**Kick-off: wheeled hostess robot**

An exhibition operator that hires out attractions wants a wheeled humanoid hostess robot: a figure with a head, two arms and one gripping hand, on a skirted rolling base. It greets visitors, hands them leaflets and small products, and gestures while it talks. An attendant is always near. We will build five a year.

What the client needs:

- Height 1.3 to 1.7 m. Mass under 45 kg, so that two people can lift it.
- The base passes between display plinths 520 mm apart. It can sidestep towards a visitor without turning first, at 0.3 m/s.
- Dry, level indoor floors, with door thresholds up to 8 mm.
- Five axes in each arm, two in the head. The gripping hand reaches at least 600 mm from the shoulder, carries 0.3 kg and opens at least 50 mm.
- The other arm ends in the client's hand flange: four M3 threads on a 30 mm circle round a 14 mm spigot. That hand comes later and weighs 0.45 kg with its load.
- The arms stay where they are when the power goes.
- 12 V supply, and 22 hours on a charge, mostly standing by. The client's chargers give 14.1 V and 3 A through a 5.5 x 2.1 mm plug.
- An emergency stop, reachable from behind, giving a controlled halt before the power drops (category 1).
- It notices feet and floor edges all round.
- The client covers the chest later, so leave the chest open.

Aim for €9,000 a robot in material and bought units. We are a small machine and print shop with two fitters. There is no money for moulds, and enough for one soft tool.

---

**A tall figure on a small floor**

The hard part is standing up. A 40 kg figure 1,500 mm tall has to pass between plinths 520 mm apart, while visitors take its hand. I make the hem 456 mm across, which leaves 32 mm a side for steering error.

Sidestepping rules out two driven wheels and a castor, because that base must turn first. Four omni wheels need a fourth drive and some suspension to keep all four on the floor. Three always stand, so I take three 127 mm double omni wheels, 193 mm from the centre.

Their weakness is the line between two wheels, only 193 x cos 60° = 97 mm from the centre. With the mass central, a push of 392 N x 97 / 1,163 = 33 N at the shoulder lifts a wheel. Moving the wheels out by the 32 mm I kept for steering raises that to only 38 N. Instead I put a ball castor midway between each pair of wheels, at radius 200. Once the castors stand on their stops, the support edge is about 170 mm out.

A rigid castor would lift the wheels off at a threshold. Mine hang 4 mm above the floor and give way by 6.5 mm, so 10.5 mm passes under. Each spring has a rate of 9.4 N/mm and pushes with 52 N at rest and 113 N at the stop.

Mass goes low, as far as the limit allows. The base plate is 7.94 mm aluminium, 430 mm across, and weighs 2.4 kg. Steel would put 4.6 kg more down there, worth 4.6 x 9.81 x 170 / 1,163 = 7 N of push at the shoulder, but it would take the finished robot to 48 kg. A 22 Ah gel battery of 6.4 kg stands on the plate. Lithium would be lighter, which I don't want down there, and dearer.

Braking at 0.8 m/s² takes 32 N. The hardest-worked wheel carries two thirds of that, or 1.4 N m, and its gearmotor is rated at 3 N m. At 60 rpm the wheel runs at 0.40 m/s. Each wheel sits on a hub in two 6804 bearings, so the motor shaft carries torque and little weight.

**Shoulders meant to hold without power**

I estimate the arm at 2.9 kg, centred about 250 mm out. Level and loaded it asks 7 N m, plus 0.3 x 9.81 x 0.667 = 2 N m for the payload: 9 N m. The abuse case is a visitor leaning on a hand held out sideways. About 60 N there lifts a wheel, which is 40 N m at the shoulder.

Strain-wave actuators would be neat, but ten at around €1,000 each overrun the whole budget, and they need brakes. Worm gears with a small enough lead angle hold by themselves, so both shoulder axes get one, though the roll's 4° is a borderline case.

For pitch, a self-locking gearmotor gives 3.5 N m at 30 rpm. An 18 to 72 tooth belt makes that 14 N m before losses, at 45°/s, and I rate it at 13. The belt also frees the axis for a hollow shaft, through which the arm's wires run. Two 6004 bearings 26 mm apart carry it. The chest stays open, and a finger could be drawn in where the belt runs onto a pulley. So a printed block, screwed to the shoulder plate once the belt is on, fills the loop between the pulleys and leaves gaps of 2 to 4 mm.

For roll, a planetary motor of 0.7 N m turns a 40:1 worm set. At 50% efficiency that is 14 N m, and I rate it at 12. The lean puts 40 N m / 25 mm = 1.6 kN of thrust on the worm, so it runs in angular contact bearings. A lean on a hand held forward loads the pitch drive alike. Each of the two needs a slip clutch between its worm gear and the arm, set between the arm's load, 9 N m as drawn and perhaps 12 N m once the brakes are in, and the 17 N m to which the roll motor's current is limited, which yields to a lean yet holds the arm. The worm wheel fills the roll yoke, so room for that clutch has yet to be made.

**Five axes inside a slim sleeve**

The upper-arm twist and the elbow use the same 4.5 N m planetary motor. With the forearm level, either needs about 2.7 N m. On the elbow's own axis that motor, 78 mm long without its shaft, would stick out of a 75 mm sleeve. I lay it along the arm and turn the drive with mitre gears, which leaves a rated 4 N m.

The forearm twist has 1.5 N m. A payload held 50 mm off its axis asks 0.15 N m.

Upper arm and forearm are each a ladder: two laser-cut 6061 rails with milled blocks between them. A printed structural shell would need fewer pieces, but PA12 is some forty times less stiff. Printed rings centre the polycarbonate sleeves on the rails. The upper sleeve is split, so it comes off without stripping the arm.

The gripper has two fingers on parallel links, geared together and driven by one servo. At a holding torque of 0.8 N m each pad presses with 0.8 / (2 x 0.036) = 11 N. With friction of 0.5 the two pads hold 11 N, against a payload of 3 N. The jaws open 60 mm.

The head turns and nods on two of the same servos, rated here at 1 N m. Neck and head together are about 1.1 kg, and even 80 mm off the axis that is 0.86 N m. A 608 bearing takes the weight off the pan servo.

**One tool, no moulds**

At five a year I draw flat plates for the laser, simple blocks for the mill and round pieces for the lathe. The head, neck cover, gripper palm and fingers are printed in PA12.

The skirt is too big to print sensibly, so it takes the one soft tool. Front and rear have the same outer form in 3 mm ABS, with 3.5° of draft at the sides and 4° at the top. Only the routed notches differ.

A 45 x 60 mm slotted profile is the spine. It fits inside the 204 mm waist with the boards on its faces, and slot nuts let me place everything along it without drilling its sides. One M12 bolt holds its foot, and two gussets stop it turning on that bolt.

**Wires, stop and getting back in**

Three like driver boards serve the base and the two arms, and a power board feeds them. Each arm has its own harness, which twists inside the pitch shaft and unplugs beside the computer. The forearm has a second one, plugged in under the upper sleeve.

The stop button drops a latch, and a capacitor holds the motor relay for 0.5 s more while the wheels ramp down. From 0.3 m/s, at 0.8 m/s², they need 0.38 s. Only the reset button arms the drives again.

Six range sensors look out under the hem. They see the floor from 70 mm ahead, and stopping at 0.8 m/s² takes 0.3² / 1.6 = 56 mm. That leaves little time to react, and castors moved out to 300 mm, as called for below, would stand 300 - 214 = 86 mm ahead of the sensors and need 86 + 56 = 142 mm. So the third row from below, which watches the floor from 150 to 310 mm, triggers the stop.

Assembly runs upward: wheel drives and castors on the plate, then the column with its boards, shoulders, chest frame and neck. Each arm is built, wired and tried on the bench first. Battery, head and skirt close it up. For service the rear skirt half comes away backwards, and the battery follows.

**What holds, and what does not**

The model below doesn't have the shoulders' slip clutches, the brakes below them, the six castors on their arms, the contact strip, the sensors at hip height, the belt covers, the wedge ramps, the turned-down spigot or the outside battery switch yet. All of them, and the test of the ramps, hold up its release.

- Height: met, 1,500 mm.
- Mass: not shown, so the robot must still be weighed. I plan for 40 kg as drawn: the pieces come to 36.7 kg, and I guess 2 kg for wiring. With 2 kg for brakes and clutches and 3 kg for the castor arms it is 43.7 kg, before the contact strip, the hip sensors and the belt covers. A steel base plate would make that 48.3 kg. Even with the aluminium plate, counting from the planned 40 kg gives 45 kg, so weight must come out; where, the battery included, has to be worked out.
- Plinths: met by the base, 456 mm at the hem, though the contact strip will take some of the 32 mm a side; the arms and the castor arms must be kept in. Hanging at 5° of shoulder roll, the forearms are 2 x (180 + 535 x sin 5° + 32) = 517 mm across. So between plinths the controller first bends the elbows to 90°, with the forearms pointing ahead above the hip, and then brings the roll to 0°, which makes the arms 2 x (180 + 39) = 438 mm across. Sidestepping: met. Speed: met, 0.40 m/s at rated motor speed.
- Thresholds: clearance met at 10.5 mm; climbing a bare sill missed, as rollers of 7 mm radius can't mount a square 8 mm edge. A pair of wedge ramps, 8 x 12 = 96 mm long, has to come with the robot; it isn't drawn yet and is to be tested.
- Axes: met, five an arm and two in the head. Reach: met, 675 mm. Opening: met, 60 mm.
- Payload: met on torque at every arm joint as drawn. The brakes add to the shoulders' 9 N m, or 10 N m with the later hand, which must be worked out again and stay under the roll drive's 12 N m. The roll motor's output is high for its size, so I confirm it on the data sheet when ordering.
- Hand flange: threads met, four M3 on a 30 mm circle; spigot missed, as it is 14.05 mm for its press fit, and its free end must be turned down to slide into a 14 mm bore. The later hand's 0.45 kg: met as drawn, with 7 + 0.45 x 9.81 x 0.675 = 10 N m of 12 at the shoulder and 2.7 - 1.2 + 1.8 = 3.3 N m of 4 at the elbow. That arm has no wires for the later hand yet, but its board keeps one servo outlet free.
- Arms staying put: met at the shoulder pitch by its self-locking gearmotor, not shown at the roll, missed below them. At 50% efficiency the roll's worm only just locks, so it must be tried with a loaded arm on a shaken base, and its motor needs a brake if it creeps. Shorted motors only slow the upper-arm twist and the elbow, so a loaded forearm creeps down, and the forearm twist is not even shorted. These three need brakes that close without power, which lengthen the upper arm; their size and place have to be worked out.
- 22 hours: to be tested. 264 Wh allows 12 W on average; computer and camera take 7 W, the 19 encoders and range sensors up to 19 x 5 x 0.03 = 2.9 W, and the brakes add to that whenever they are held open. Boards, relay and servos must be added up too.
- 12 V supply and charger socket: met, a 12 V battery and a 5.5 x 2.1 mm jack. Emergency stop: met in layout, facing backwards 876 mm up; the ramp is to be tested.
- Feet and floor edges: to be tested, also with the castor arms out in the sensors' view.
- Open chest: met. One soft tool, no moulds: met, besides a plain round former for the upper sleeves.
- Cost: not costed; all parts must be priced against the €9,000 before release. Worm gearmotors, the gel battery, laser-cut plates and the shared skirt tool serve it.

Some weak spots remain. I estimate that a steady 34 to 45 N at the shoulder turns the robot over, so the attendant matters. The castors must become six, on arms that swing out past the hem except between plinths: at 300 mm, six put the support edge 300 x cos 30° = 260 mm out, but three only 190 mm, as the wheels between them stay at 193 mm. Their reach, and room for them to fold in, have to be worked out. Between plinths, with the arms in, the robot is as easy to turn over as now; I have yet to ask the client whether visitors can be kept away there. Without the clutches, a hard lean loads the worm set to about three times its 14 N m rating; even with them, it may break the printed palm, whose strength I must still work out. There is no bumper, and table edges are left to the head camera. A contact strip round the hem and on the castor arms must trigger the stop, and range sensors at hip height must find tables. Both need leads that part when the skirt comes off, which have to be worked out. The strip gives way by less than the 56 mm of a stop, so how hard it then presses on a shin must be measured. Until the chest is covered, hair or a ribbon can still be drawn in with a belt, so each belt needs a cover of its own before the robot meets visitors. A forearm hanging straight down meets the hip, so with the forearm down the controller keeps the shoulder roll at 5° or more, which leaves 180 + 406 x tan 5° - 32 - 152 = 32 mm. The battery can be isolated only inside the skirt; its lead needs a switch reachable from outside, and a place for that and the run of its 20 A leads have to be worked out.

design.py (build123d, millimetres) builds the pieces and their assembly, and ends with product, the parts list, where each made piece names the folder of its shop programs. Its other words: bodies: what moves as one, the first standing still; joins: how the copies of a body hold; joints: a tree, each at 0 in the pose drawn; stops: copies that meet at the end of a range; loops: pins that close a linkage; couples: gears, screws, belts and cables; rolls: how it runs on the floor; springs: their two ends; order: each copy with the way it comes from, and how far; show: about six seconds of the product at work; along: threaded on before the wire is fixed; yearly: how many are made in a year; spec: the ratings, loads, sizes and flows of such a product; drives: what moves each axis; tools: tool points with their payload; harnesses: wires and cables with their ends, holds and runs, cut to length. Part 1 of 4:

FILE: design.py
"""Wheeled hostess robot: three omni wheels, a column, two five-axis arms, one gripper and a two-axis head."""

import functools
import math
from contextlib import contextmanager

from build123d import *


# ---- Stock and standards
T15, T2, T3, T35, T5, T8 = 1.52, 2.28, 3.04, 3.42, 4.76, 7.94  # sheet and plate gauges
THREAD = {3: 0.5, 4: 0.7, 5: 0.8, 6: 1, 12: 1.75}  # ISO coarse pitches
CORE = {3: 2.5, 4: 3.3, 5: 4.2, 6: 5, 12: 10.2}
CLEAR = {3: 3.4, 4: 4.5, 5: 5.5, 6: 6.6, 12: 13.5}
SUNK = 2.24  # ISO 10642 head, in diameters
LEAD_IN = 0.4
SLIP = 0.04  # play of a spigot
H6 = 0.01  # a shaft that is pushed through its bearings
K5 = 0.01  # a journal that grips its bearing
N7, M7 = 0.02, 0.01  # a seat that grips a pin or a large bearing; a small bearing
PUSH_ON = 0.035  # grip of an encoder's plastic hub
TAPPING_PILOT, CLINCH_HOLE, STANDOFF_HOLE, MAGNET_POCKET = 2.3, 5.4, 4.2, (6.1, 1.2)
PIN_DEPTH = 6  # of a stop pin in its blind hole
MILLED_R = 5  # inside corners
BEARINGS = {  # bore, outside, width, inner ring's outside, flange
    "6004": (20, 42, 12, 27, 0), "6804": (20, 32, 7, 23.8, 0), "6001": (12, 28, 8, 17.1, 0), "7900": (10, 22, 6, 13.8, 0), "6801": (12, 21, 5, 14.9, 0),
    "608": (8, 22, 7, 12.5, 0), "F6801": (12, 21, 5, 14.9, 23), "F684": (4, 9, 4, 5.6, 10.3)}
KEYS = {8: (2, 1), 10: (3, 1.4), 12: (4, 1.8)}  # DIN 6885: width, depth in the hub
KEY_SEATS = {12: 2.5}  # DIN 6885: depth in the shaft

SIDES = {"left": 1, "right": -1}
POSE = {"left": (0, 25, 5), "right": (0, 16, 48)}
BANDS = {"left": (90, 203), "right": (104, 215)}

# ---- Skeleton
SHOULDER_Z, SHOULDER_X = 1163, 180
UPPER_ARM, FOREARM, HAND = 275, 260, 140
NECK_Y, TILT_Z, TILT = -10, 1335, 25
TWIST, BEND, FOREARM_TWIST, OVERRUN = 80, 110, 85, 4  # ranges; dowels stop each joint so far beyond

# ---- Skirt: height, half width, half depth
SKIRT = [(45, 228, 228), (95, 228, 228), (118, 222, 222), (146, 207, 207), (197, 179, 178), (256, 150, 149), (315, 126, 124), (374, 110, 107),
         (431, 102, 99), (488, 102, 98), (545, 111, 100), (602, 126, 104), (657, 141, 109), (712, 150, 112), (757, 152, 113), (830, 147, 110)]
HEM_Z, HEM_R = SKIRT[0][:2]
SKIRT_TOP, SKIRT_WALL, SKIRT_EDGE = 820, 3, 12
TOP_DRAFT, SIDE_DRAFT = 4, 3.5
SKIRT_SEAM, SEAM_DEPTH, SEAM_END = 6, 8, 126
HEM_NOTCH, HEM_NOTCHES, NOTCH_R, NOTCH_TILT = (36, 18), (206, 296), 6.35, 45
SWITCH_AT, SWITCH_NOTCH = (-110, -14), (30, 29)
COLUMN_NOTCH, CABLE_NOTCH = (54, 36), (112, 63)
SHELF_SCREWS = [(-80, -58), (80, -58)]
LUG, LUG_SCREW = (22, 26, 16), 19
LUG_ANGLES = {"front": (187, 260, 280, 353), "rear": (195, 345)}
GLUE_LINE, MOUNT_H = 0.1, 5

# ---- Head: height, half width, depth before and behind the seam, fullness of the face
HEAD = [(1312, 42, 80, 26, 1.9), (1316, 50, 89, 32, 1.9), (1324, 56, 93, 38, 1.95), (1335, 61, 94, 45, 2), (1350, 66, 95, 55, 2.1),
        (1370, 71, 94, 68, 2.25), (1395, 75, 92, 79, 2.4), (1420, 76, 90, 84, 2.45), (1445, 72, 88, 81, 2.35), (1465, 63, 78, 72, 2.2),
        (1480, 51, 63, 58, 2.1), (1491, 36, 44, 41, 2), (1497, 21, 26, 24, 2), (1500, 6, 8, 8, 2)]
FEATURES = [  # x, z, half width, reach below, reach above, how far it stands out
    (0, 1383, 9, 7, 26, 19), (12, 1379, 6, 4.5, 7, 7),  # nose, its wings
    (0, 1360, 18, 3.5, 6, 5), (0, 1350, 15, 5, 3.5, 4.5), (0, 1355, 24, 2.5, 2.5, -1.5),  # lips, the line between them
    (0, 1326, 18, 9, 9, 4), (29, 1418, 17, 11, 10, -6), (28, 1435, 24, 6, 9, 2.5), (42, 1388, 18, 20, 14, 3)]  # chin, sockets, brows, cheeks
HEAD_WALL, HEAD_SEAM = 2.5, 6
EYE_X, EYE_Z, EYE, EYE_BACK, EYE_DEPTH = 29, 1418, (24, 13), -70, 9
HEAD_SCREWS = [(-58, 1400), (58, 1400), (0, 1478)]
FACE_POSTS = [(x, z) for x in (-14, 14) for z in (1392, 1446)]
COLLAR_D, COLLAR_Z, NECK_D, NECK_TOP = 116, (1228, 1281), 94, 1353
COLLAR_TAB, COLLAR_TAB_ANGLE, COLLAR_SCREW_R = (26, 36), 300, 48
NECK_SEAM, NECK_SEAM_T = (1286, 1322), 1.5

# ---- Base
BASE_D, BASE_Z, BASE_CHAMFER = 430, 66, 0.4
DECK = BASE_Z + T8
WHEEL_D, WHEEL_R, WHEEL_ANGLES = 127, 193, {"rear": 90, "right": 210, "left": 330}
ROLLER_D, ROLLER_L, ROLLERS, ROLLER_ROW, WHEEL_WEB, WHEEL_BORE, WHEEL_PCD = 14, 20, 10, 7.5, 5, 22, 38
BRACKET_R, BRACKET_T, BRACKET_SCREWS = 159, 16, (-60, -47, 47, 60)
WHEEL_MOTOR = dict(box=72, thick=38, offset=38, can=37, length=90, pcd=56)
GEARBOX_SCREWS = (30, 150, 270)
WHEEL_HUB = [(20, 14), (23.5, 9.5), (48, 6), (WHEEL_BORE - SLIP, 3.7)], [(12, 33.2)]  # ends 0.3 short of the washer
WHEEL_SHAFT_L = 35.5
SENSOR_ANGLES, SENSOR_R, SENSOR, SENSOR_SCREW = range(0, 360, 60), 190, (20, 32, 37), 15  # their 110 degree fans overlap all round
SENSOR_AHEAD, SENSOR_WINDOW = 8, (14, 6)  # the case reaches out to the deck's rim, so that the fan passes under the hem
CASTOR_ANGLES, CASTOR_R = {"rear right": 150, "front": 270, "rear left": 30}, 200
CASTOR_GAP, CASTOR_TRAVEL = 4, 6.5  # a ball lands at 2 degrees of tilt, and gives way to a 1:12 ramp or a 10 mm sill
CASTOR_D, CASTOR_H, CASTOR_BALL, CASTOR_PROUD, CASTOR_STUD = 46, 44, 38, 11, 12
SPRING_WIRE, SPRING_D, SPRING_COILS, SPRING_FREE, SPRING_L = 2, 17, 5, 31.5, 26  # 52 N at rest, 113 N at the stop
PLUNGER_D, PLUNGER_L, STEM_D, STEM_GUIDE, PLUNGER_PLAY = 18, 26, 12, 12, 0.08
CASTOR_PLUNGER = [(PLUNGER_D - PLUNGER_PLAY, PLUNGER_L), (STEM_D - PLUNGER_PLAY, SPRING_L + STEM_GUIDE)]
POST_D, POST_FLANGE, POST_SCREWS, POST_Z = 24, (40, 6), [(0, -16), (0, 16)], CASTOR_GAP + CASTOR_H + CASTOR_TRAVEL
POST_BORE = [(PLUNGER_D, PLUNGER_L + SPRING_L - CASTOR_TRAVEL), (STEM_D, STEM_GUIDE)]
CASTOR_POST = [(POST_D, BASE_Z - POST_FLANGE[1] - POST_Z), POST_FLANGE, (POST_D, POST_Z + POST_BORE[0][1] + STEM_GUIDE - BASE_Z)], POST_BORE
CABLE_HOLE, CABLE_HOLE_D = (52, -48), 20
BATTERY, BATTERY_Y, BATTERY_ROD_X, BATTERY_ROD_L, TERMINAL = (181, 77, 167), 72, 100, 210, (72, -24)
BAR_T, HOOD, HOOD_WALL = 12, 20, 2

# ---- Column and what hangs on it
COLUMN, COLUMN_TOP, COLUMN_THREAD = (45, 60), 1135, 26
SLOT = [(5, 1), (5, -3), (10.25, -3), (10.25, -9), (6, -13.5)]  # half of a 10 mm T-slot, from the face inward
GUSSET, GUSSET_HOLES = (60, 40, 6), (22, 47)
BOARD, BOARD_CORNER, STANDOFF = (100, 170, 1.6), 3, 10
BOARD_SCREWS = [(x, y) for x in (-44, 44) for y in (-75, 0, 75)]
PLUG_Y, SIGNAL_PLUG_Y = 20, -26
FEED_PINS = ["+12V", "+12V", "+12V_LOGIC", "BUS_A", "GND", "GND", "SCREEN", "BUS_B"]
MOTOR_PINS = [f"M{k}{lead}" for lead in "AB" for k in range(1, 6)]
SIGNAL_PINS = [*(f"IO{k}" for k in range(1, 13)), *["+5V", "GND"] * 9, *(f"+12V_S{k}" for k in (1, 2, 3)), "GND"]
CONTROL_PINS = ["TO_SWITCH", "+12V_LOGIC", "STOP_OK", "GND", "+12V_LOGIC", "BUS_A", "SWITCHED", "STOP_OK", "ARMED", "CHARGER", "GND", "BUS_B"]
DRIVER_PLUGS = {"J1": (FEED_PINS, 90, PLUG_Y), "J2": (MOTOR_PINS, -90, PLUG_Y)}
POWER_PLUGS = {"J2": (FEED_PINS, -90, -PLUG_Y), "J3": (FEED_PINS, -90, PLUG_Y), "J4": (FEED_PINS, 90, PLUG_Y), "J5": (CONTROL_PINS, 0, 0)}
PANEL_W, PANEL_SCREWS = 110, (190, 380, 570, 760)
BOARD_Z = [(a + b) / 2 for a, b in zip(PANEL_SCREWS, PANEL_SCREWS[1:])]
SHELF, SHELF_TONGUE, SHELF_SCREW_Z, CONTROL_HOLE = (134, 96), (40, 36), 788, (50, 14)
SHELF_PLAY, TRUNK_AT, TRUNK_HOLE, SEAL_DEPTH, SEAL_GRIP = 0.6, (40, 38), 18, 40, 0.5
FUSE_Z, FUSE_SCREW, FUSE_STUD = 370, 42, 15
STOP_Z, STOP_PANEL, STOP_SCREW, STOP_X, JACK_AT, RESET_UP = 876, (102, 96, 58), 30, 10, (62, 26), 34
COMPUTER, COMPUTER_Z, COMPUTER_SCREW = (45, 72, 110), 1040, 65
PLUG_PAIR = 86, 1064  # y and z where each arm plugs in, beside the computer
GAS_SENSOR, GAS_Z = (32, 32, 20), 1103

# ---- Shoulder frame
PLATE_T, PLATE_Z, PLATE_SCREWS, CHEST_Y = 8, (1088, 1215), (1100, 1124), -44
PLATE_X = COLUMN[0] / 2 + PLATE_T / 2
CHEST_W, CHEST_BAR, CHEST_SCREWS = 96, (1126, 1151), (1138, 1205)
CHEST_SLOT, CHEST_SLOT_X, SPEAKER, SPEAKER_Z, SPEAKER_SCREW = (12, 36), 20, (66, 40, 13), 1173, 39
NECK_PLATE_D, NECK_PLATE_SCREWS = 108, (-16, 20)
CARRIER_Z, CARRIER_SCREWS = (982, 1084), (994, 1073)

# ---- Bearing cartridge of the upper-arm twist, measured from the face it is screwed to
# Each bearing has one tight ring: the lower is N7 in the housing and slides on the hub (h6), the upper is k5 on the hub and slides in the housing (H7).
HOUSING_D, HOUSING_H, HOUSING_SPIGOT, HOUSING_PCD, HOUSING_LIP, ENCODER_H = 50, 20, (36, 5), 42, 1, 6
HOUSING = [(HOUSING_SPIGOT[0] - SLIP, HOUSING_SPIGOT[1]), (HOUSING_D, HOUSING_H)], [(29, HOUSING_LIP), (32 - N7, 9), (32, 15)]
BEARING_SPACER = [(31.9, 10)], [(29, 10)]
CLIP_END, JOURNAL_END, FLANGE_AT = [(20 - H6, 1.7), (19, 1.3)], -7, 27  # with a DIN 471 groove
TWIST_HUB = [*CLIP_END, (20 - H6, 17), (20 + K5, 14), (54, 10)], [(8, 16), (13, 28)]

# ---- Bearing cartridge of the shoulder pitch, measured likewise: two 6004 (C0 5 kN), 26 apart
# The level, loaded arm and the belt put 1.05 kN on the outer one; with a lean on the hand that lifts a wheel, 2.6 kN.
PITCH_D, PITCH_H, PITCH_SPIGOT, PITCH_PCD = 60, 31, 46, 53
PITCH_HOUSING = [(PITCH_SPIGOT - SLIP, PLATE_T), (PITCH_D, PITCH_H)], [(38, HOUSING_LIP), (42 - N7, 38)]
PITCH_SPACER = [(41.9, 14)], [(38, 14)]
PITCH_SHAFT_END, PITCH_FLANGE_AT, PITCH_FLANGE_T = -10, 38, 6
HUB_SPIGOT, HUB_SCREWS, CABLE_BORE = 18, (35, 15), 14
CABLE_BUSH = [(17, 2), (CABLE_BORE + 0.08, 12)], [(12, 14)]
PITCH_SHAFT = [*CLIP_END, (20 - H6, 45), (52, PITCH_FLANGE_T), (HUB_SPIGOT - SLIP, 10)], [(CABLE_BORE, 64)]

# ---- Shoulder pitch: HTD 5M belt, 500 long
BELT_PITCH, BELT_W, BELT_BACK, PULLEY_TEETH, PINION_TEETH = 5, 15, 1.7, 72, 18
GROOVE_D, GROOVE_SINK, GROOVE_FLARE, TOOTH_TIP_R = 3.2, 0.55, 6, 0.48  # ISO 13050 H5M groove
PULLEY_R, PINION_R = (round(teeth * BELT_PITCH / math.tau - 0.57, 2) for teeth in (PULLEY_TEETH, PINION_TEETH))
PULLEY_W, PULLEY_WEB, PULLEY_RECESS = 17, 6, 98
WEB_X = COLUMN[0] / 2 + PLATE_T + PITCH_FLANGE_AT + PITCH_FLANGE_T
PULLEY_X = WEB_X + PULLEY_WEB - PULLEY_W  # its rim reaches back over the shaft's flange and the encoder
PINION_Y, PINION_DROP = 18, 129
PITCH_RANGE, END_STOP_R, END_STOP_SCREWS = (-50, 150), 38, (209.5, 330.5)  # two screw heads meet a pin, 4 degrees past the range
END_STOP_ANGLE = 90 - sum(PITCH_RANGE) / 2
GUARD_SCREWS, GUARD_GAP = [(20, -66), (-14, -66)], 4  # the belt's teeth take 2 of the gap
GUARD_SPACER = [(9, 34)], [(CLEAR[4], 34)]
PITCH_MOTOR = dict(box=56, thick=28, offset=26, can=38, length=72, pcd=44)

# ---- Shoulder roll, measured outward from the roll axis. The greased worm set is 50% efficient; its flanks bear 280 MPa at 12 N m, 333 at 17.
# A lean on the hand that lifts a wheel gives 41 N m and 1.6 kN of thrust, which is 0.9 kN on an angular contact bearing of C0 1.45 kN.
MODULE, WORM_TEETH, WORM_PD, WHEEL_FACE, BACKLASH = 1.25, 40, 18, 10, 0.12
WORM_LEAD, WORM_Z = math.pi * MODULE, (MODULE * WORM_TEETH + WORM_PD) / 2
LEAD_ANGLE = math.degrees(math.atan(MODULE / WORM_PD))
WORM_ENDS, WORM_FLOOR, WORM_ROOF, WHEEL_SLOT, TIE_HOLE = (-32, 25), 20.5, 50, (-22, 19, -6.5, 6.5), 3.8
YOKE_W, YOKE_H, YOKE_JOINT = 26, 27, -44
WORM = [(10 - H6, 6), (13.5, 12), (WORM_PD + 2 * MODULE, 24), (13.5, 6.5), (10 + K5, 5.7)], []
WORM_START, WORM_BORE, WORM_SET_SCREW, WORM_SET_ANGLE, WORM_SHIM = -30, (6, 17), -17, 80, 0.5
WHEEL_HUB_D = 22
WORM_WHEEL = [(17, 0.6), (WHEEL_HUB_D, 24.6), (17, 0.6)], [(12, 25.8)]
COVER_R, COVER_WALL, COVER_PLAY, COVER_EAR, COVER_SCREWS = 29.6, 2, 0.3, 4, [(-31.5, -7), (-31.5, 7)]
HOUSING_LEG = -27.5
YOKE_FOOT, FOOT_W, YOKE_SEAT, YOKE_SLOT = WEB_X + PULLEY_WEB - SHOULDER_X, 48, 19, (-74, 23)
CHEEK_T, CHEEK_D, CHEEK_X, CHEEK_PIN = 10, 42, (-37.5, -51), 8.5
FORK_IN, FORK_D, FORK_NECK, FORK_PIN, FORK_PIN_DEPTH, FORK_SLOT, FORK_END, ROLL_PCD = 24, 60, 26, 8, 7, 4.5, 5.5, 38
ROLL_SHAFT, ROLL_KEY_L = ([(12 - H6, 58), (46, 3), (10, 2.5)], []), 22
ROLL_SPACER = [(17, 0.6), (23.4, 2.3)], [(12.1, 2.9)]
SENSOR_STRIP, STRIP_T, SENSOR_STRIP_Y, STRIP_SCREWS, ROLL_SENSOR_SCREW = 11, T3, -35, (-6, 6), 12

# ---- Upper arm, measured from the shoulder
GEARMOTOR_D, GEARMOTOR_PILOT, GEARMOTOR_PCD, CARRIER_D = 35.8, 22, 28, 20
ROLL_MOTOR_L, ARM_MOTOR_L, FOREARM_MOTOR_L = 66, 78, 72
TWIST_Z, MOTOR_BLOCK, RAIL_SCREW = -69, (48, 40, 12), 9
HUB_Z = TWIST_Z + FLANGE_AT + 5
STOP_FINGER, TWIST_STOP_Z = 8, 16
TWIST_STOP_ANGLE = TWIST + OVERRUN + round(math.degrees(math.asin((STOP_FINGER / 2 + 2) / (FORK_IN + T5))))
RAIL_W, ELBOW_MOTOR_Z = 30, 35 - UPPER_ARM
ELBOW_PAIR_Z = -170  # where the forearm plugs in, behind the elbow motor
SLEEVE_SEAM, SLEEVE_GAP = 20, 1  # degrees from a seam to the screws, and to each half's edge
UPPER_SLEEVE, UPPER_SLEEVE_Z, UPPER_RINGS, SLEEVE_WALL, RING_T, BAND, BAND_GRIP = (75, 190), -55, (-124, -230), 2, 8, (13, 1.5), 0.5

# ---- Elbow and forearm, measured from the elbow
# The mitres bear 67 MPa at the root and 560 on the flanks at 4 N m, 108 and 710 at 6.5; the gear's key 44 and 72.
MITRE_MODULE, MITRE_TEETH, MITRE_BACK, MITRE_FRONT, MITRE_HUB, PINION_SHOULDER = 1.5, 25, 23, 13, 20, 21
PINION_HOUSING = [(40, 2), (HOUSING_SPIGOT[0] - SLIP, 6)], [(32 - M7, 7), (29, HOUSING_LIP)]
CASE_R, CASE_WALL, CASE_W, CASE_SCREWS, CASE_SCREW_UP = 22.3, 1.5, 52, (-20, 20), 3.5
ELBOW_IN, ELBOW_PCD, ELBOW_ENCODER_SCREWS, ELBOW_SOCKET = 29.5, 19, [(-10, 10), (10, 10)], (19.5, 3.4)
ELBOW_SHAFT, ELBOW_KEY_L = ([(12 - H6, 69), (26, 3)], []), 10
ELBOW_SPACER, ELBOW_SPACER_X, ELBOW_SET_SCREW = ([(14.5, 3), (18, 27.9)], [(12.1, 30.9)]), -18, -8
BRIDGE, BRIDGE_Z, FORK_SCREW = (2 * ELBOW_IN, 26, 10), -40, 7
ELBOW_STOP_ANGLE = 20  # a dowel meets the fork plate's edge when the elbow is bent, and its tail when it is straight
ELBOW_STOP_R = (BRIDGE[1] / 2 + 2) / math.sin(math.radians(ELBOW_STOP_ANGLE + BEND + OVERRUN))
ELBOW_TAIL = round(2 * ELBOW_STOP_R * math.sin(math.radians(ELBOW_STOP_ANGLE - OVERRUN)) - 4, 1)
FOREARM_BLOCK, FOREARM_BLOCK_Z, FOREARM_SCREW, FOREARM_ROWS, WRIST_T, WRIST_DEPTH = (38, 38, 36), -94, 4, (7, 29), 10, 32
FOREARM_BEARINGS, FOREARM_STOP_R, FOREARM_STOP_DEPTH = (2, 29), 15, 9  # from the motor's face
FOREARM_STOP_ANGLE = FOREARM_TWIST + OVERRUN + round(math.degrees(4 / FOREARM_STOP_R))
FOREARM_SPACER = [(14.5, 3), (20.4, 16), (14.5, 3)], [(12.1, 22)]  # its belly centres it until the spindle is in
SPINDLE, SPINDLE_BORE, SPINDLE_KEYWAY = ([(14.5, 1.5), (12 - H6, 62)], []), (8, 23), 20.5
SPINDLE_SPACER = [(14.5, 3), (20, 16.3)], [(12.1, 19.3)]  # leaves 0.7 for the wave washer
SPRING_PIN = 3.5, 24
FOREARM_SLEEVE, FOREARM_RINGS = (64, 200), (-172, -240)
WRIST_PCD, WRIST_BORE = 30, 14  # gripper flange: four M3 round a spigot
WRIST_SPIGOT = [(WRIST_BORE + 0.05, 22)], [(10.5, 22)]

# ---- Servo (standard size, 25-tooth disc horn), measured from the top of its ears on the output axis
SERVO, SERVO_OFFSET, SERVO_EARS, SERVO_EAR_T, SERVO_TOP = (40, 20, 37), 10, (48, 10), 2.5, 7.5
HORN_D, HORN_TOP, HORN_T, HORN_PCD, SERVO_LEAD = 20, 13, 4, 14, (22, 10, -24)

# ---- Gripper: x across, y toward the wrist, z out of the palm
SECTOR_AT, IDLER_AT, LINK_L, LINK_W, LINK_ANGLE = (12, -56), (5, -80), 36, 8, 16
SECTOR_MODULE, SECTOR_TEETH, GRIP_RANGE = 1.5, 16, (-11.5, 54.5)  # from pads squeezed to 60 apart
PALM_W, PALM_T, FINGER_T, FINGER_GAP, PAD, PIVOT_HOLE = 46, 6, 8, 12, (19, 20, 3), 4.03

# ---- Neck
NECK_DECK = PLATE_Z[1] + T5
PAN_SERVO_Z, POST_L, POSTS = NECK_DECK + SERVO_EAR_T, 25, (36, 30)
PAN_PLATE = (46, 40, 10)
YOKE_Z = NECK_DECK + POST_L + PAN_PLATE[2]
NECK_SPINDLE = [(21, 3), (8, 39)], []
NECK_SCREW_Z, NECK_FLAT, NECK_CABLE_HOLE = YOKE_Z + 13, (3, 20), (-16, 40)  # the flat: from the axis, long
FRAME_IN, FRAME_Y, FRAME_Z = 24, -34, (1374, 1456)
CAMERA, CAMERA_SCREW = (78, 22, 18), 15

UP = (Align.CENTER, Align.CENTER, Align.MIN)
DOWN = (Align.CENTER, Align.CENTER, Align.MAX)
X, Y, Z = Vector(1, 0, 0), Vector(0, 1, 0), Vector(0, 0, 1)
FLIP = Rot(180, 0, 0)


# ======== Features that many pieces share

def at(x, y, z, up=Z, across=None):
    """A place whose z axis points along up, and whose x axis along across."""
    return Plane((x, y, z), x_dir=across, z_dir=up).location


def polar(radius, angle):
    return radius * math.cos(math.radians(angle)), radius * math.sin(math.radians(angle))


def circle_of(pcd, count=4, start=45):
    return [polar(pcd / 2, start + 360 * k / count) for k in range(count)]


def corners(width, height, x=0):
    return [(x + i * width / 2, j * height / 2) for i in (-1, 1) for j in (-1, 1)]


def span(x0, x1, y0, y1, radius=0, mode=Mode.ADD):
    """A rectangle of the sketch, by its edges."""
    with Locations(((x0 + x1) / 2, (y0 + y1) / 2)):
        if radius:
            RectangleRounded(x1 - x0, y1 - y0, radius, mode=mode)
        else:
            Rectangle(x1 - x0, y1 - y0, mode=mode)


def discs(points, diameter, mode=Mode.ADD):
    with Locations(*points):
        Circle(diameter / 2, mode=mode)


def on_top(points, z):
    return [Pos(x, y, z) for x, y in points]


def drilled(mouths, diameter, depth):
    with Locations(*mouths):
        Cylinder(diameter / 2, depth, align=DOWN, mode=Mode.SUBTRACT)


def bosses(feet, diameter, height):
    with Locations(*feet):
        Cylinder(diameter / 2, height, align=UP)


def tapped(mouths, size, depth):
    """Blind threads, drilled three pitches deeper."""
    drilled(mouths, size, depth)
    drilled(mouths, CORE[size], depth + 3 * THREAD[size])


def seats(mouths, diameter, depth, lead_in=LEAD_IN):
    """Bores with a chamfered mouth."""
    drilled(mouths, diameter, depth)
    with Locations(*mouths):
        Cone(diameter / 2, diameter / 2 + lead_in, lead_in, align=DOWN, mode=Mode.SUBTRACT)


def countersunk(mouths, size, depth):
    seats(mouths, CLEAR[size], depth, (SUNK * size - CLEAR[size]) / 2)


def keyway(bore, z, length):
    width, depth = KEYS[bore]
    with Locations((0, 0, z)):
        Box(bore / 2 + depth, width, length, align=(Align.MIN, Align.CENTER, Align.MIN), mode=Mode.SUBTRACT)


def key_seat(diameter, end):
    """A shaft's keyway on +x, open to its lower end, so that the shaft slides in over the key."""
    with BuildSketch(Plane(at(diameter / 2 - KEY_SEATS[diameter], 0, end, X, Z))) as slot:
        SlotCenterPoint((-40, 0), (0, 0), KEYS[diameter][0])
    extrude(slot.sketch, amount=diameter, mode=Mode.SUBTRACT)


def length_of(steps):
    return sum(length for _, length in steps)


def contour(steps, z=0, bore=False):
    """Radius and height along steps of (diameter, length), with a lead-in on each edge that stands out."""
    points, way = [], -1 if bore else 1
    for k, (diameter, length) in enumerate(steps):
        r = diameter / 2
        first, last = (length > 1 and (not 0 <= n < len(steps) or way * (diameter - steps[n][0]) > 1.5 and not bore) for n in (k - 1, k + 1))
        points += [(r - way * LEAD_IN, z), (r, z + LEAD_IN)] if first else [(r, z)]
        z += length
        points += [(r, z - LEAD_IN), (r - way * LEAD_IN, z)] if last else [(r, z)]
    return points


def half_section(outside, inside=(), z=0):
    """The sketch that a turned piece is revolved from."""
    back = contour(inside, z, bore=True) or [(0, z), (0, z + length_of(outside))]
    with BuildSketch(Plane.XZ) as section:
        Polygon(*contour(outside, z), *back[::-1], align=None)
    return section.sketch


def fold(edge, width, gauge, angle=90):
    """Adds a bend of inner radius gauge at edge (x along it, y outward), and gives the plane that its flange is sketched on."""
    with BuildSketch(Plane(edge * Plane.XZ.location)) as section:
        span(-width / 2, width / 2, 0, gauge)
    centre = edge * Pos(0, 0, 2 * gauge)
    revolve(section.sketch, Axis(centre.position, centre.x_axis.direction), angle)
    return Plane(centre * Rot(angle, 0, 0) * Pos(0, 0, -2 * gauge))


def gear_sketch(module, teeth, backlash, cone=0, shift=0):
    """20 degree involute teeth, one of them on +x, shifted outward; with a pitch cone angle, as they cut the plane of the pitch circle."""
    pressure, lean = math.radians(20), math.radians(cone)
    pitch_r = module * teeth / 2
    virtual_r = pitch_r / math.cos(lean)
    base_r = virtual_r * math.cos(pressure)
    flank = []
    for height in (-1.25 * module, -0.7 * module, -0.3 * module, 0, 0.5 * module, module):
        height += shift * (1 - (height / module + 1.25) / 4.5)
        roll = math.acos(min(1, base_r / (virtual_r + height)))
        half = (math.pi * module / 2 + 2 * shift * math.tan(pressure) - backlash) / 2 / virtual_r + math.tan(pressure) - pressure - math.tan(roll) + roll
        r = pitch_r + height * math.cos(lean)
        flank.append((r / (1 - height * math.sin(lean) * math.tan(lean) / pitch_r), math.degrees(half * (virtual_r + height) / r)))
    with BuildSketch() as gear:
        with BuildLine():
            for k in range(teeth):
                middle = 360 * k / teeth
                rising, falling = [polar(r, middle - a) for r, a in flank], [polar(r, middle + a) for r, a in flank[::-1]]
                Spline(*rising)
                ThreePointArc(rising[-1], polar(flank[-1][0], middle), falling[0])
                Spline(*falling)
                ThreePointArc(falling[-1], polar(flank[0][0], middle + 180 / teeth), polar(flank[0][0], middle + 360 / teeth - flank[0][1]))
        make_face()
    return gear.sketch


def pulley_sketch(radius, teeth):
    """Round grooves with flared flanks and rounded tips."""
    foot = Vector(polar(GROOVE_D / 2, 90 + GROOVE_FLARE))
    mouth = foot + Vector(polar(2, GROOVE_FLARE))
    with BuildSketch() as groove:
        with BuildLine():
            Polyline(foot, mouth, (mouth.X, -mouth.Y), (foot.X, -foot.Y))
            ThreePointArc((foot.X, -foot.Y), (-GROOVE_D / 2, 0), foot)
        make_face()
    with BuildSketch() as pulley:
        Circle(radius)
        with PolarLocations(radius - GROOVE_SINK, teeth):
            add(groove.sketch, mode=Mode.SUBTRACT)
        fillet([v for v in pulley.vertices() if math.hypot(v.X, v.Y) > radius - 0.01], TOOTH_TIP_R)
    return pulley.sketch


def wrap_sketch(big, small, distance):
    """Two circles, by their radii, joined by their tangents: the big one on the origin, the small one on +x."""
    angle = math.degrees(math.acos((big - small) / distance))
    a, b = Vector(polar(big, angle)), Vector(polar(small, angle)) + X * distance
    with BuildSketch() as wrap:
        with BuildLine():
            ThreePointArc(a, (-big, 0), (a.X, -a.Y))
            Line((a.X, -a.Y), (b.X, -b.Y))
            ThreePointArc((b.X, -b.Y), (distance + small, 0), b)
            Line(b, a)
        make_face()
    return wrap.sketch


def even(rows, count):
    """Rows at even steps, on curves that pass through the given ones and never overshoot them."""
    steps = [math.hypot(b[0] - a[0], b[1] - a[1]) for a, b in zip(rows, rows[1:])]
    rates = [[(v - u) / h for u, v in zip(a, b)] for a, b, h in zip(rows, rows[1:], steps)]
    slopes = [rates[0], *([2 * p * q / (p + q) if p * q > 0 else 0 for p, q in zip(a, b)] for a, b in zip(rates, rates[1:])), rates[-1]]
    out = []
    for i in range(count):
        s, k = i * sum(steps) / (count - 1), 0
        while k < len(steps) - 1 and s > steps[k]:
            s, k = s - steps[k], k + 1
        t, h = s / steps[k], steps[k]
        out.append([(1 + 2 * t) * (1 - t) ** 2 * a + t * (1 - t) ** 2 * h * p + t * t * (3 - 2 * t) * b + t * t * (t - 1) * h * q
                    for a, b, p, q in zip(rows[k], rows[k + 1], slopes[k], slopes[k + 1])])
    return out


def inset(rows, wall, sizes):
    """Rows moved inward by wall, square to the outline; sizes is how many numbers after the height shrink."""
    out = []
    for k, row in enumerate(rows):
        below, above = rows[max(k - 1, 0)], rows[min(k + 1, len(rows) - 1)]
        lean = math.atan2(above[1] - below[1], above[0] - below[0])
        out.append([row[0] + wall * math.sin(lean), *(v - wall * math.cos(lean) for v in row[1:1 + sizes]), *row[1 + sizes:]])
    return out


# ======== Skirt

SKIRT_ROOF = Pos(0, 0, SKIRT_TOP) * Rot(TOP_DRAFT, 0, 0)


def skirt_centre(depth):
    """How far behind the seam a front section's ellipse is centred, which gives its sides their draft."""
    return depth * math.sin(math.radians(SIDE_DRAFT)) - SKIRT_SEAM / 2


@functools.cache
def skirt_body(wall=0, past=0):
    """The front half of the skirt as a solid, wall inside its skin, running past the seam and the hem."""
    rows = inset(even([(HEM_Z - 50, HEM_R, HEM_R), *SKIRT], 48), wall, 2)
    with BuildPart() as body:
        for z, width, depth in rows:
            centre = skirt_centre(depth + wall)
            with BuildSketch(Plane.XY.offset(z)):
                with BuildLine():
                    arc = [Vector(width * x, centre - (depth + centre) * y) for x, y in (polar(1, a) for a in range(-20, 201, 10))]
                    add(Edge.make_spline(arc, parameters=list(range(len(arc)))))
                    Line(arc[-1], arc[0])
                make_face()
        loft()
        split(bisect_by=Plane(SKIRT_ROOF).offset(-wall), keep=Keep.BOTTOM)
        fillet(body.faces().sort_by(Axis.Z)[-1].edges().sort_by(SortBy.LENGTH)[-1], SKIRT_EDGE - wall)
        split(bisect_by=Plane.XZ.offset(SKIRT_SEAM / 2 - past), keep=Keep.TOP)
        split(bisect_by=Plane(Pos(0, -HEM_R, HEM_Z - past) * Rot(-past, 0, 0)), keep=Keep.TOP)
    return body.part


def hem_notches():
    """From and to, across the half, of each notch in the hem."""
    half = math.degrees(HEM_NOTCH[0] / 2 / HEM_R)
    return [sorted(round(polar(HEM_R, angle + turn)[0]) for turn in (-half, half)) for angle in HEM_NOTCHES]


def skirt_half(top_notches):
    with BuildPart() as half:
        add(skirt_body())
        add(skirt_body(SKIRT_WALL, 1), mode=Mode.SUBTRACT)
        for x, (width, depth) in top_notches:
            with BuildSketch(Plane(SKIRT_ROOF * Pos(x, -depth) * Rot(NOTCH_TILT - TOP_DRAFT, 0, 0))):
                span(-width / 2, width / 2, 0, depth + 20, NOTCH_R)
            extrude(amount=depth, both=True, mode=Mode.SUBTRACT)
        with BuildSketch(Plane.XZ):
            for x0, x1 in hem_notches():
                span(x0, x1, HEM_Z - 10, HEM_Z + HEM_NOTCH[1], NOTCH_R)  # the cutter's corners
        extrude(amount=HEM_R + 1, mode=Mode.SUBTRACT)
        drilled([SKIRT_ROOF * Pos(*p) for p in SHELF_SCREWS], CLEAR[5], SKIRT_WALL)
    return half.part


FRONT_NOTCHES, REAR_NOTCHES = [(0, COLUMN_NOTCH), (SWITCH_AT[0], SWITCH_NOTCH)], [(0, CABLE_NOTCH)]


def make_skirt_front():
    return skirt_half(FRONT_NOTCHES)


def make_skirt_rear():
    return skirt_half(REAR_NOTCHES)


def make_skirt_seam_strip():
    """Its end is no deeper than the skirt's top, and slides over the shelf."""
    rows = [row for row in even(SKIRT, 40) if row[0] < SKIRT_TOP - 2 * SKIRT_EDGE]
    hip, under = SKIRT[-1][1] + 2, SKIRT_TOP - SKIRT_WALL
    with BuildPart() as strip:
        with BuildSketch():
            with BuildLine():
                hems, tops = [], []
                for wall in (0, SEAM_DEPTH):
                    side = Spline(*[(x, z) for z, x, _ in inset(rows, wall, 2)], (hip - wall, SKIRT_TOP - SKIRT_EDGE))
                    hems.append(side @ 0)
                    tops.append(RadiusArc(side @ 1, (hip - SKIRT_EDGE, SKIRT_TOP - wall), wall - SKIRT_EDGE) @ 1)
                Line(*hems)
                Polyline(tops[0], (SEAM_END, SKIRT_TOP), (SEAM_END, under), (hip - SKIRT_EDGE, under), tops[1])
            make_face()
        extrude(amount=SKIRT_SEAM)
    return strip.part


def make_skirt_lug():
    """Bonded inside the hem, with its back on x = 0"""
    width, depth, height = LUG
    with BuildPart() as lug:
        with BuildSketch():
            discs([(20 - HEM_R, 0)], 2 * (HEM_R - 20))
            span(-depth, 5, -width / 2, width / 2, 3, Mode.INTERSECT)
        extrude(amount=height)
        drilled([at(-LUG_SCREW, 0, 0, -Z)], 5, 11)
    return lug.part


# ======== Head

def relief(x, z):
    """How far nose, lips, chin, brows and cheeks stand out of the plain head."""
    return sum(out * math.exp(-((x - cx) / wide) ** 2 - ((z - cz) / (above if z > cz else below)) ** 2)
               for side, cz, wide, below, above, out in FEATURES for cx in {side, -side})


@functools.cache
def head_body(front, wall=0):
    """The front or rear half of the head as a solid, wall inside its skin."""
    way, seam = -1 if front else 1, HEAD_SEAM / 2 - (1 if wall else 0)
    with BuildPart() as body:
        for z, width, before, behind, full in inset(even(HEAD, 72 if front and not wall else 36), wall, 3):
            depth, power = (before, full) if front else (behind, 2)
            arc = []
            for k in range(-18, 19):
                ahead, aside = polar(1, 90 * (0.4 * k / 18 + 0.6 * (k / 18) ** 3))
                reach = (abs(ahead) ** power + abs(aside) ** power) ** (-1 / power)
                x = width * aside * reach
                shape = relief(x, z) * ahead if front else 0
                arc.append(Vector(x, way * (seam + (depth - seam) * ahead * reach + (shape - 0.4 * math.hypot(shape, 1) + 0.4 if wall else shape))))
            with BuildSketch(Plane.XY.offset(z)):
                with BuildLine():
                    add(Edge.make_spline(arc, parameters=list(range(len(arc)))))
                    Line(arc[-1], arc[0])
                make_face()
        loft()
    return body.part


def neck_opening():
    """The two sections of the room that the neck needs while the head nods."""
    width, sections = NECK_D + 6, []
    for drop in (30, -12):
        with BuildSketch(Plane((0, NECK_Y, TILT_Z - drop))) as section:
            length = width / math.cos(math.radians(TILT)) + 2 * max(drop, -8) * math.tan(math.radians(TILT))
            SlotOverall(length, width, rotation=90)
        sections.append(section.sketch)
    return sections


def eye_sketch(plane, grow=0):
    """An almond with round corners."""
    width, height = EYE[0] / 2 + 2 + grow, EYE[1] / 2 + grow
    with BuildSketch(plane) as eye:
        with BuildLine():
            ThreePointArc((-width, 0), (0, height), (width, 0))
            ThreePointArc((width, 0), (0, -height), (-width, 0))
        make_face()
        fillet(eye.vertices(), 2.5 + grow)
    return eye.sketch


def make_face_mask():
    eyes = [Plane(at(x, EYE_BACK, EYE_Z, -Y, X)) for x in (-EYE_X, EYE_X)]
    posts = [at(x, FRAME_Y, z, -Y) for x, z in FACE_POSTS] + [at(x, -HEAD_SEAM / 2, z, -Y) for x, z in HEAD_SCREWS]
    with BuildPart() as inside:
        bosses(posts, 8, 70)
        for plane in eyes:
            extrude(eye_sketch(plane, 2.5), amount=25, dir=-Y)
        add(head_body(True, HEAD_WALL / 2), mode=Mode.INTERSECT)
    with BuildPart() as mask:
        add(head_body(True))
        add(head_body(True, HEAD_WALL), mode=Mode.SUBTRACT)
        add(inside.part)
        loft(neck_opening(), mode=Mode.SUBTRACT)
        for plane in eyes:
            extrude(eye_sketch(plane), amount=30, dir=-Y, mode=Mode.SUBTRACT)
        drilled([post * FLIP for post in posts], TAPPING_PILOT, 10)
    return mask.part


def make_rear_head_shell():
    with BuildPart() as inside:
        bosses([at(x, 0, z, Y) for x, z in HEAD_SCREWS], 11, 80)
        add(head_body(False, HEAD_WALL / 2), mode=Mode.INTERSECT)
        bosses([at(x, -HEAD_SEAM / 2, z, Y) for x, z in HEAD_SCREWS], 11, HEAD_SEAM)
    with BuildPart() as shell:
        add(head_body(False))
        add(head_body(False, HEAD_WALL), mode=Mode.SUBTRACT)
        add(inside.part)
        loft(neck_opening(), mode=Mode.SUBTRACT)
        drilled([at(x, -HEAD_SEAM / 2, z, -Y) for x, z in HEAD_SCREWS], CLEAR[3], 5)
        drilled([at(x, HEAD_WALL - HEAD_SEAM / 2, z, -Y) for x, z in HEAD_SCREWS], 7.5, 80)
    return shell.part


def make_head_seam_strip():
    rows = [row for row in even(HEAD, 24) if row[0] > HEAD[2][0]]
    with BuildPart() as strip:
        with BuildSketch():
            with BuildLine():
                halves = [[(row[1], row[0]) for row in inset(rows, wall, 3)] for wall in (-0.8, 5.2)]
                outer, inner = (Spline(*half, *[(-x, z) for x, z in half[::-1]]) for half in halves)
                Line(outer @ 0, inner @ 0)
                Line(outer @ 1, inner @ 1)
            make_face()
        extrude(amount=HEAD_SEAM)
    return strip.part


def make_eye():
    """A dark insert, open in the middle for the camera."""
    with BuildPart() as eye:
        extrude(eye_sketch(Plane.XY, 2), amount=1.5, dir=-Z)
        extrude(eye_sketch(Plane.XY, -0.3), amount=EYE_DEPTH, dir=Z)
        fillet(eye.edges().group_by(Axis.Z)[-1], 2)
        drilled([Pos(0, 0, EYE_DEPTH)], 8, EYE_DEPTH + 1.5)
    return eye.part


NECK_SEAMS = [Rot(0, 0, s * (math.degrees(math.asin(-2 * NECK_Y / NECK_D)) - 90)) * at(0, NECK_D / 2 - 0.5, 0, Y, -X) for s in (1, -1)]


def make_neck_cover():
    """Collar and neck; the top is a ball about the tilt axis."""
    collar, neck, (bottom, top), wall = COLLAR_D / 2, NECK_D / 2, COLLAR_Z, HEAD_WALL
    feet = circle_of(2 * COLLAR_SCREW_R, 3, 90)
    with BuildPart() as cover:
        with BuildSketch(Plane.XZ):
            with BuildLine():
                ends = []
                for w in (0, wall):
                    side = FilletPolyline((collar - w, bottom), (collar - w, top - w), (neck - w, top - w), (neck - w, TILT_Z), radius=4)
                    rim = (math.sqrt((neck - w) ** 2 - (NECK_TOP - TILT_Z) ** 2), NECK_TOP)
                    RadiusArc((neck - w, TILT_Z), rim, w - neck)
                    ends.append(((collar - w, bottom), rim))
                for outer, inner in zip(*ends):
                    Line(outer, inner)
            make_face()
        revolve(axis=Axis.Z)
        with BuildSketch(Plane.XY.offset(bottom).rotated((0, 0, COLLAR_TAB_ANGLE))):
            Circle(collar)
            Circle(collar - wall, mode=Mode.SUBTRACT)
            span(0, collar + 1, -COLLAR_TAB[0] / 2, COLLAR_TAB[0] / 2, mode=Mode.INTERSECT)
        extrude(amount=-COLLAR_TAB[1])
        with BuildSketch(Plane.XY.offset(bottom)):  # ribs and feet
            with PolarLocations((COLLAR_SCREW_R + collar) / 2, 3, 90):
                Rectangle(collar - COLLAR_SCREW_R - wall, 4)
        extrude(amount=12)
        bosses(on_top(feet, NECK_DECK), 9, bottom + 12 - NECK_DECK)
        drilled([foot * FLIP for foot in on_top(feet, NECK_DECK)], TAPPING_PILOT, 12)
        with BuildSketch(*map(Plane, NECK_SEAMS)):  # flat beds for the seam strips
            span(-HEAD_SEAM / 2 - 0.3, HEAD_SEAM / 2 + 0.3, NECK_SEAM[0] - 0.3, NECK_SEAM[1] + 0.3)
        extrude(amount=1, mode=Mode.SUBTRACT)
    return cover.part


def make_neck_seam_strip():
    """Carries the head's dark seam down the side of the neck."""
    with BuildPart() as strip:
        with BuildSketch():
            span(-HEAD_SEAM / 2, HEAD_SEAM / 2, *NECK_SEAM, 1)
        extrude(amount=NECK_SEAM_T)
    return strip.part


# ======== Sleeves

def make_upper_sleeve():
    """One of two like halves, which come off sideways: two screws hold one edge, the bands the other."""
    diameter, length = UPPER_SLEEVE
    with BuildPart() as half:
        with BuildSketch(Plane.XZ.rotated((0, 0, SLEEVE_GAP))):
            span(diameter / 2 - SLEEVE_WALL, diameter / 2, UPPER_SLEEVE_Z - length, UPPER_SLEEVE_Z)
        revolve(axis=Axis.Z, revolution_arc=180 - 2 * SLEEVE_GAP)
        drilled([Rot(0, 0, SLEEVE_SEAM) * at(diameter / 2, 0, z, X) for z in UPPER_RINGS], CLEAR[3], 2 * SLEEVE_WALL)
    return half.part


def make_forearm_sleeve():
    """Slides off over the wrist."""
    diameter, length = FOREARM_SLEEVE
    with BuildPart() as tube:
        with BuildSketch(Plane.XY.offset(-FOREARM)):
            Circle(diameter / 2)
            Circle(diameter / 2 - SLEEVE_WALL, mode=Mode.SUBTRACT)
        extrude(amount=length)
        drilled([at(s * diameter / 2, 0, z, X * s) for s in (-1, 1) for z in FOREARM_RINGS], CLEAR[3], 2 * SLEEVE_WALL)
    return tube.part


def sleeve_ring(sleeve_d, over_rails):
    """Fills the sleeve beside the rails, and leaves the front and the back open for wires"""
    radius = sleeve_d / 2 - SLEEVE_WALL - 0.4
    with BuildPart() as ring:
        with BuildSketch():
            Circle(radius)
        extrude(amount=RING_T)
        with BuildSketch():
            Circle(radius - 2.6)
            Rectangle(over_rails + 0.4, sleeve_d, mode=Mode.INTERSECT)
        extrude(amount=RING_T, mode=Mode.SUBTRACT)
        drilled([at(s * radius, 0, RING_T / 2, X * s) for s in (-1, 1)], CLEAR[3], 12)
    return ring.part


def make_upper_sleeve_ring():
    return sleeve_ring(UPPER_SLEEVE[0], MOTOR_BLOCK[0] + 2 * T5)


def make_forearm_sleeve_ring():
    return sleeve_ring(FOREARM_SLEEVE[0], FOREARM_BLOCK[0] + 2 * T3)


def make_sleeve_band():
    """Stretched over the hand and onto the sleeve's halves."""
    with BuildPart() as band:
        with BuildSketch():
            Circle(UPPER_SLEEVE[0] / 2 + BAND[1])
            Circle(UPPER_SLEEVE[0] / 2 - BAND_GRIP, mode=Mode.SUBTRACT)
        extrude(amount=BAND[0] / 2, both=True)
    return band.part


# ======== Base

def turned_about_z(points, angle):
    return [tuple(Vector(p).rotate(Axis.Z, angle))[:2] for p in points]


BRACKET_HOLES = [(BRACKET_R + BRACKET_T / 2, y) for y in BRACKET_SCREWS]
SENSOR_HOLES = [p for angle in SENSOR_ANGLES for p in turned_about_z([(SENSOR_R, -SENSOR_SCREW), (SENSOR_R, SENSOR_SCREW)], angle)]
CASTORS = {name: Rot(0, 0, angle) * Pos(CASTOR_R, 0) for name, angle in CASTOR_ANGLES.items()}
GUSSET_FEET = [(s * (COLUMN[0] / 2 + x), 0) for s in (1, -1) for x in GUSSET_HOLES]
BATTERY_RODS = [(s * BATTERY_ROD_X, BATTERY_Y) for s in (1, -1)]
HALVES = {"front": Rot(0, 0, 0), "rear": Rot(0, 0, 180)}


def lug_places(half):
    """The lugs stand on the deck, square to the inside of the hem."""
    centre, wall = skirt_centre(HEM_R), SKIRT_WALL + GLUE_LINE
    a, b = HEM_R - wall, HEM_R + centre - wall
    return [HALVES[half] * Pos(a * x, centre + b * y, DECK) * Rot(0, 0, math.degrees(math.atan2(a * y, b * x)))
            for x, y in (polar(1, angle) for angle in LUG_ANGLES[half])]


def base_blank():
    """The wheel drives hang in its three notches."""
    with BuildPart() as plate:
        with BuildSketch() as outline:
            Circle(BASE_D / 2)
            with PolarLocations(0, 3, WHEEL_ANGLES["rear"]):
                span(BRACKET_R + BRACKET_T + 2, BASE_D, -WHEEL_D / 2 - 5, WHEEL_D / 2 + 5, mode=Mode.SUBTRACT)
                span(BRACKET_R - WHEEL_MOTOR["thick"] - 8, BASE_D, -39, 39, mode=Mode.SUBTRACT)
            with Locations(*CASTORS.values()):
                Circle(POST_FLANGE[0] / 2)
            fillet([v for v in outline.vertices() if abs(v.Y) > 1 and math.hypot(v.X, v.Y) < BASE_D / 2 + 1], 4)
            with Locations(*CASTORS.values()):
                Circle(POST_D / 2 + 0.25, mode=Mode.SUBTRACT)
            discs([CABLE_HOLE], CABLE_HOLE_D, Mode.SUBTRACT)
            discs([(0, 0)], CLEAR[12], Mode.SUBTRACT)
        extrude(amount=T8)
        drilled(on_top([p for angle in WHEEL_ANGLES.values() for p in turned_about_z(BRACKET_HOLES, angle)], T8), CLEAR[6], T8)
        drilled([Pos(0, 0, -BASE_Z) * lug * Pos(-LUG_SCREW, 0) for half in HALVES for lug in lug_places(half)], CLEAR[4], T8)
        drilled(on_top(BATTERY_RODS, T8), CLEAR[6], T8)
        drilled([castor * screw for castor in CASTORS.values() for screw in on_top(POST_SCREWS, T8)], 4, T8)
        drilled(on_top(GUSSET_FEET, T8), 6, T8)
        drilled(on_top(SENSOR_HOLES, T8), 3, T8)
    return plate.part


def make_base_plate():
    """Its rim is chamfered on both faces, as hands and wires pass it under the hem"""
    with BuildPart() as plate:
        add(base_blank())
        chamfer([edge for face in plate.faces().filter_by(Plane.XY) for edge in face.outer_wire().edges()], BASE_CHAMFER)
    return plate.part


def make_wheel_bracket():
    """Its shoulders rest on the deck"""
    shoulder = DECK - WHEEL_D / 2
    with BuildPart() as bracket:
        with BuildSketch() as outline:
            Rectangle(72, 72)
            span(-68, 68, shoulder, 36)
            fillet(outline.vertices().group_by(Axis.Y)[0], 20)
            fillet(outline.vertices().group_by(Axis.Y)[-1], 6)
            discs([(s * 40, shoulder - 3) for s in (-1, 1)], 11, Mode.SUBTRACT)  # reliefs for the deck's edge
        extrude(amount=BRACKET_T)
        seats([Pos(0, 0, BRACKET_T)], 32 - N7, 14)
        drilled([Pos(0, 0, BRACKET_T)], 28, BRACKET_T)
        drilled(on_top([polar(WHEEL_MOTOR["pcd"] / 2, a) for a in GEARBOX_SCREWS], BRACKET_T), 5, BRACKET_T)
        tapped([at(x, shoulder, BRACKET_T / 2, -Y) for x in BRACKET_SCREWS], 6, 14)
    return bracket.part


def make_wheel_hub():
    """Keyed to the motor's shaft"""
    outside, inside = WHEEL_HUB
    with BuildPart() as hub:
        revolve(half_section(outside, inside), Axis.Z)
        keyway(12, 0, length_of(inside))
        drilled(on_top(circle_of(WHEEL_PCD), length_of(outside[:3])), 4, outside[2][1])
    return hub.part

def make_castor_post():
    """The greased guide of an anti-tip castor, midway between two wheels; its two ends are the plunger's stops"""
    with BuildPart() as post:
        revolve(half_section(*CASTOR_POST), Axis.Z)
        drilled(on_top(POST_SCREWS, BASE_Z - POST_Z), CLEAR[4], POST_FLANGE[1])
    return post.part


def make_castor_plunger():
    """Runs in the post below and above its spring"""
    with BuildPart() as plunger:
        revolve(half_section(CASTOR_PLUNGER), Axis.Z)
        tapped([FLIP], 12, CASTOR_STUD + 3)
        tapped([Pos(0, 0, length_of(CASTOR_PLUNGER))], 5, 12)
    return plunger.part


def make_castor_spring():
    return make_ring(SPRING_D - 2 * SPRING_WIRE, (SPRING_D, 0, SPRING_L))


def make_battery_tray():
    """Two lips keep the battery in its place"""
    length, half = BATTERY[0] - 30, BATTERY[1] / 2
    with BuildPart() as tray:
        with BuildSketch():
            Rectangle(length, 2 * half)
            RectangleRounded(2 * BATTERY_ROD_X + 20, 40, 6)
            discs([(x, 0) for x, _ in BATTERY_RODS], CLEAR[6], Mode.SUBTRACT)
        extrude(amount=T15)
        for turn in (0, 180):
            with BuildSketch(fold(Rot(0, 0, turn) * Pos(0, half), length, T15)) as lip:
                span(-length / 2, length / 2, 0, 12)
                fillet(lip.vertices().group_by(Axis.Y)[-1], 4)
            extrude(amount=T15)
    return tray.part


def make_battery_bar():
    """Insulating: holds the battery down and hoods both terminals, whose leads leave inward"""
    x, y = TERMINAL
    with BuildPart() as bar:
        with BuildSketch():
            SlotCenterToCenter(2 * BATTERY_ROD_X, 22)
            for s in (-1, 1):
                span(s * x - HOOD / 2 - HOOD_WALL, s * x + HOOD / 2 + HOOD_WALL, y - HOOD / 2 - HOOD_WALL, 0, 1)
            discs([(rod, 0) for rod, _ in BATTERY_RODS], CLEAR[6], Mode.SUBTRACT)
        extrude(amount=BAR_T)
        with BuildSketch():
            span(-x - HOOD / 2, x + HOOD / 2, y - HOOD / 2, y + HOOD / 2, 2)
        extrude(amount=BAR_T - HOOD_WALL, mode=Mode.SUBTRACT)
    return bar.part


# ======== Column

def make_column():
    """Slotted profile 45 x 60, slot 10."""
    width, depth = COLUMN
    with BuildPart() as column:
        with BuildSketch() as section:
            RectangleRounded(width, depth, 3)
            with Locations(*[Rot(0, 0, 90 * k) * Pos(0, COLUMN[1 - k % 2] / 2) for k in range(4)]):
                Polygon(*[(-x, y) for x, y in SLOT], *SLOT[::-1], align=None, mode=Mode.SUBTRACT)
            fillet([v for v in section.vertices() if min(abs(v.X), abs(v.Y)) < 11], 0.6)
            with GridLocations(width - 12, depth - 20, 2, 2):
                RectangleRounded(7, 14, 1.5, mode=Mode.SUBTRACT)
            with GridLocations(0, 22, 1, 2):
                RectangleRounded(14, 5, 1.5, mode=Mode.SUBTRACT)
            Circle(CORE[12] / 2, mode=Mode.SUBTRACT)
        extrude(amount=round(COLUMN_TOP - DECK))
        drilled([FLIP], 12, COLUMN_THREAD)
    return column.part


def make_column_gusset():
    """A length of angle"""
    leg, width, wall = GUSSET
    with BuildPart() as gusset:
        with BuildSketch(Plane.XZ):
            span(0, leg, 0, wall)
            span(0, wall, 0, leg)
        extrude(amount=width / 2, both=True)
        drilled([Pos(x, 0, wall) for x in GUSSET_HOLES] + [at(wall, 0, GUSSET_HOLES[1], X)], CLEAR[6], wall)
    return gusset.part


def board_panel(screws):
    """Carries a board between each two of its screws"""
    with BuildPart() as panel:
        with BuildSketch():
            span(-PANEL_W / 2, PANEL_W / 2, screws[0] - 11, screws[-1] + 11, 5)
            discs([(0, z) for z in screws], CLEAR[6], Mode.SUBTRACT)
            with Locations(*[(0, z) for z in BOARD_Z if z > screws[0]]):
                discs(BOARD_SCREWS, STANDOFF_HOLE, Mode.SUBTRACT)
        extrude(amount=T2)
    return panel.part


def make_front_panel():
    return board_panel(PANEL_SCREWS)


def make_rear_panel():
    return board_panel(PANEL_SCREWS[-2:])


SHELF_BEND = 90 + TOP_DRAFT
SHELF_EDGE = (COLUMN[1] / 2 + 2 * T2 + (SKIRT_WALL + 2 * T2) * math.sin(math.radians(TOP_DRAFT))) / math.cos(math.radians(TOP_DRAFT))
SHELF_PLACE = SKIRT_ROOF * Pos(0, 0, -SKIRT_WALL) * FLIP
TRUNK_HOLES = [(s * TRUNK_AT[0], TRUNK_AT[1]) for s in (-1, 1)]


def hip_shelf(switch):
    """Closes the skirt's top from below, up to the column and the other shelf; its tongue is screwed to the column"""
    (a, b), (width, length), notch = SHELF, SHELF_TONGUE, COLUMN[0] / 2 + SHELF_PLAY
    with BuildPart() as shelf:
        with BuildSketch() as outline:
            with BuildLine():
                FilletPolyline((a, SHELF_PLAY), (a, 36), (a - 84, b), (84 - a, b), (-a, 36), (-a, SHELF_PLAY), radius=40)
                Line((-a, SHELF_PLAY), (a, SHELF_PLAY))
            make_face()
            span(-notch, notch, 0, SHELF_EDGE + 3, mode=Mode.SUBTRACT)
            fillet(outline.vertices().group_by(Axis.Y)[0], 1)
            span(-width / 2, width / 2, SHELF_EDGE, b)
            if switch:
                with Locations((SWITCH_AT[0], -SWITCH_AT[1])):
                    Rectangle(19.2, 12.9, mode=Mode.SUBTRACT)
            else:
                discs([(0, CONTROL_HOLE[0])], CONTROL_HOLE[1], Mode.SUBTRACT)
                discs(TRUNK_HOLES, TRUNK_HOLE, Mode.SUBTRACT)
            discs([(x, -y) for x, y in SHELF_SCREWS], CLINCH_HOLE, Mode.SUBTRACT)
        extrude(amount=T2)
        with BuildSketch(fold(Pos(0, SHELF_EDGE) * Rot(0, 0, 180), width, T2, SHELF_BEND)) as tongue:
            span(-width / 2, width / 2, 0, length)
            fillet(tongue.vertices().group_by(Axis.Y)[-1], 5)
        extrude(amount=T2)
        drilled([SHELF_PLACE.inverse() * at(0, -COLUMN[1] / 2 - T2, SHELF_SCREW_Z, -Y)], CLEAR[6], T2)
    return shelf.part


def make_front_shelf():
    return hip_shelf(True)


def make_rear_shelf():
    return hip_shelf(False)


def make_column_seal():
    """Stuck on the rear shelf, above the power board: closes the gap round the column and the reliefs of the shelf's bend"""
    width, depth = COLUMN
    with BuildPart() as seal:
        with BuildSketch():
            span(-COLUMN_NOTCH[0] / 2, COLUMN_NOTCH[0] / 2, -SEAL_DEPTH, -SHELF_PLAY, 1)
            RectangleRounded(width - 2 * SEAL_GRIP, depth - 2 * SEAL_GRIP, 3, mode=Mode.SUBTRACT)
        extrude(amount=SKIRT_WALL)
    return seal.part


def make_stop_panel():
    """Its side holds the charging socket, its back the stop button (IEC 60947-5-1 hole) and the reset button."""
    side, height, back = STOP_PANEL
    with BuildPart() as panel:
        with BuildSketch() as outline:
            span(-height / 2, height / 2, -14, side - 14)
            fillet(outline.vertices().group_by(Axis.Y)[0], 5)
            discs([(s * STOP_SCREW, 0) for s in (-1, 1)], CLEAR[6], Mode.SUBTRACT)
            discs([(-JACK_AT[1], JACK_AT[0])], 8.2, Mode.SUBTRACT)
        extrude(amount=T3)
        with BuildSketch(fold(Pos(0, side - 14), height, T3)) as face:
            span(-height / 2, height / 2, 0, back)
            fillet(face.vertices().group_by(Axis.Y)[-1], 5)
            discs([(0, STOP_X + COLUMN[0] / 2 - T3)], 22.5, Mode.SUBTRACT)
            discs([(-RESET_UP, STOP_X + COLUMN[0] / 2 - T3)], 12.3, Mode.SUBTRACT)
        extrude(amount=T3)
    return panel.part
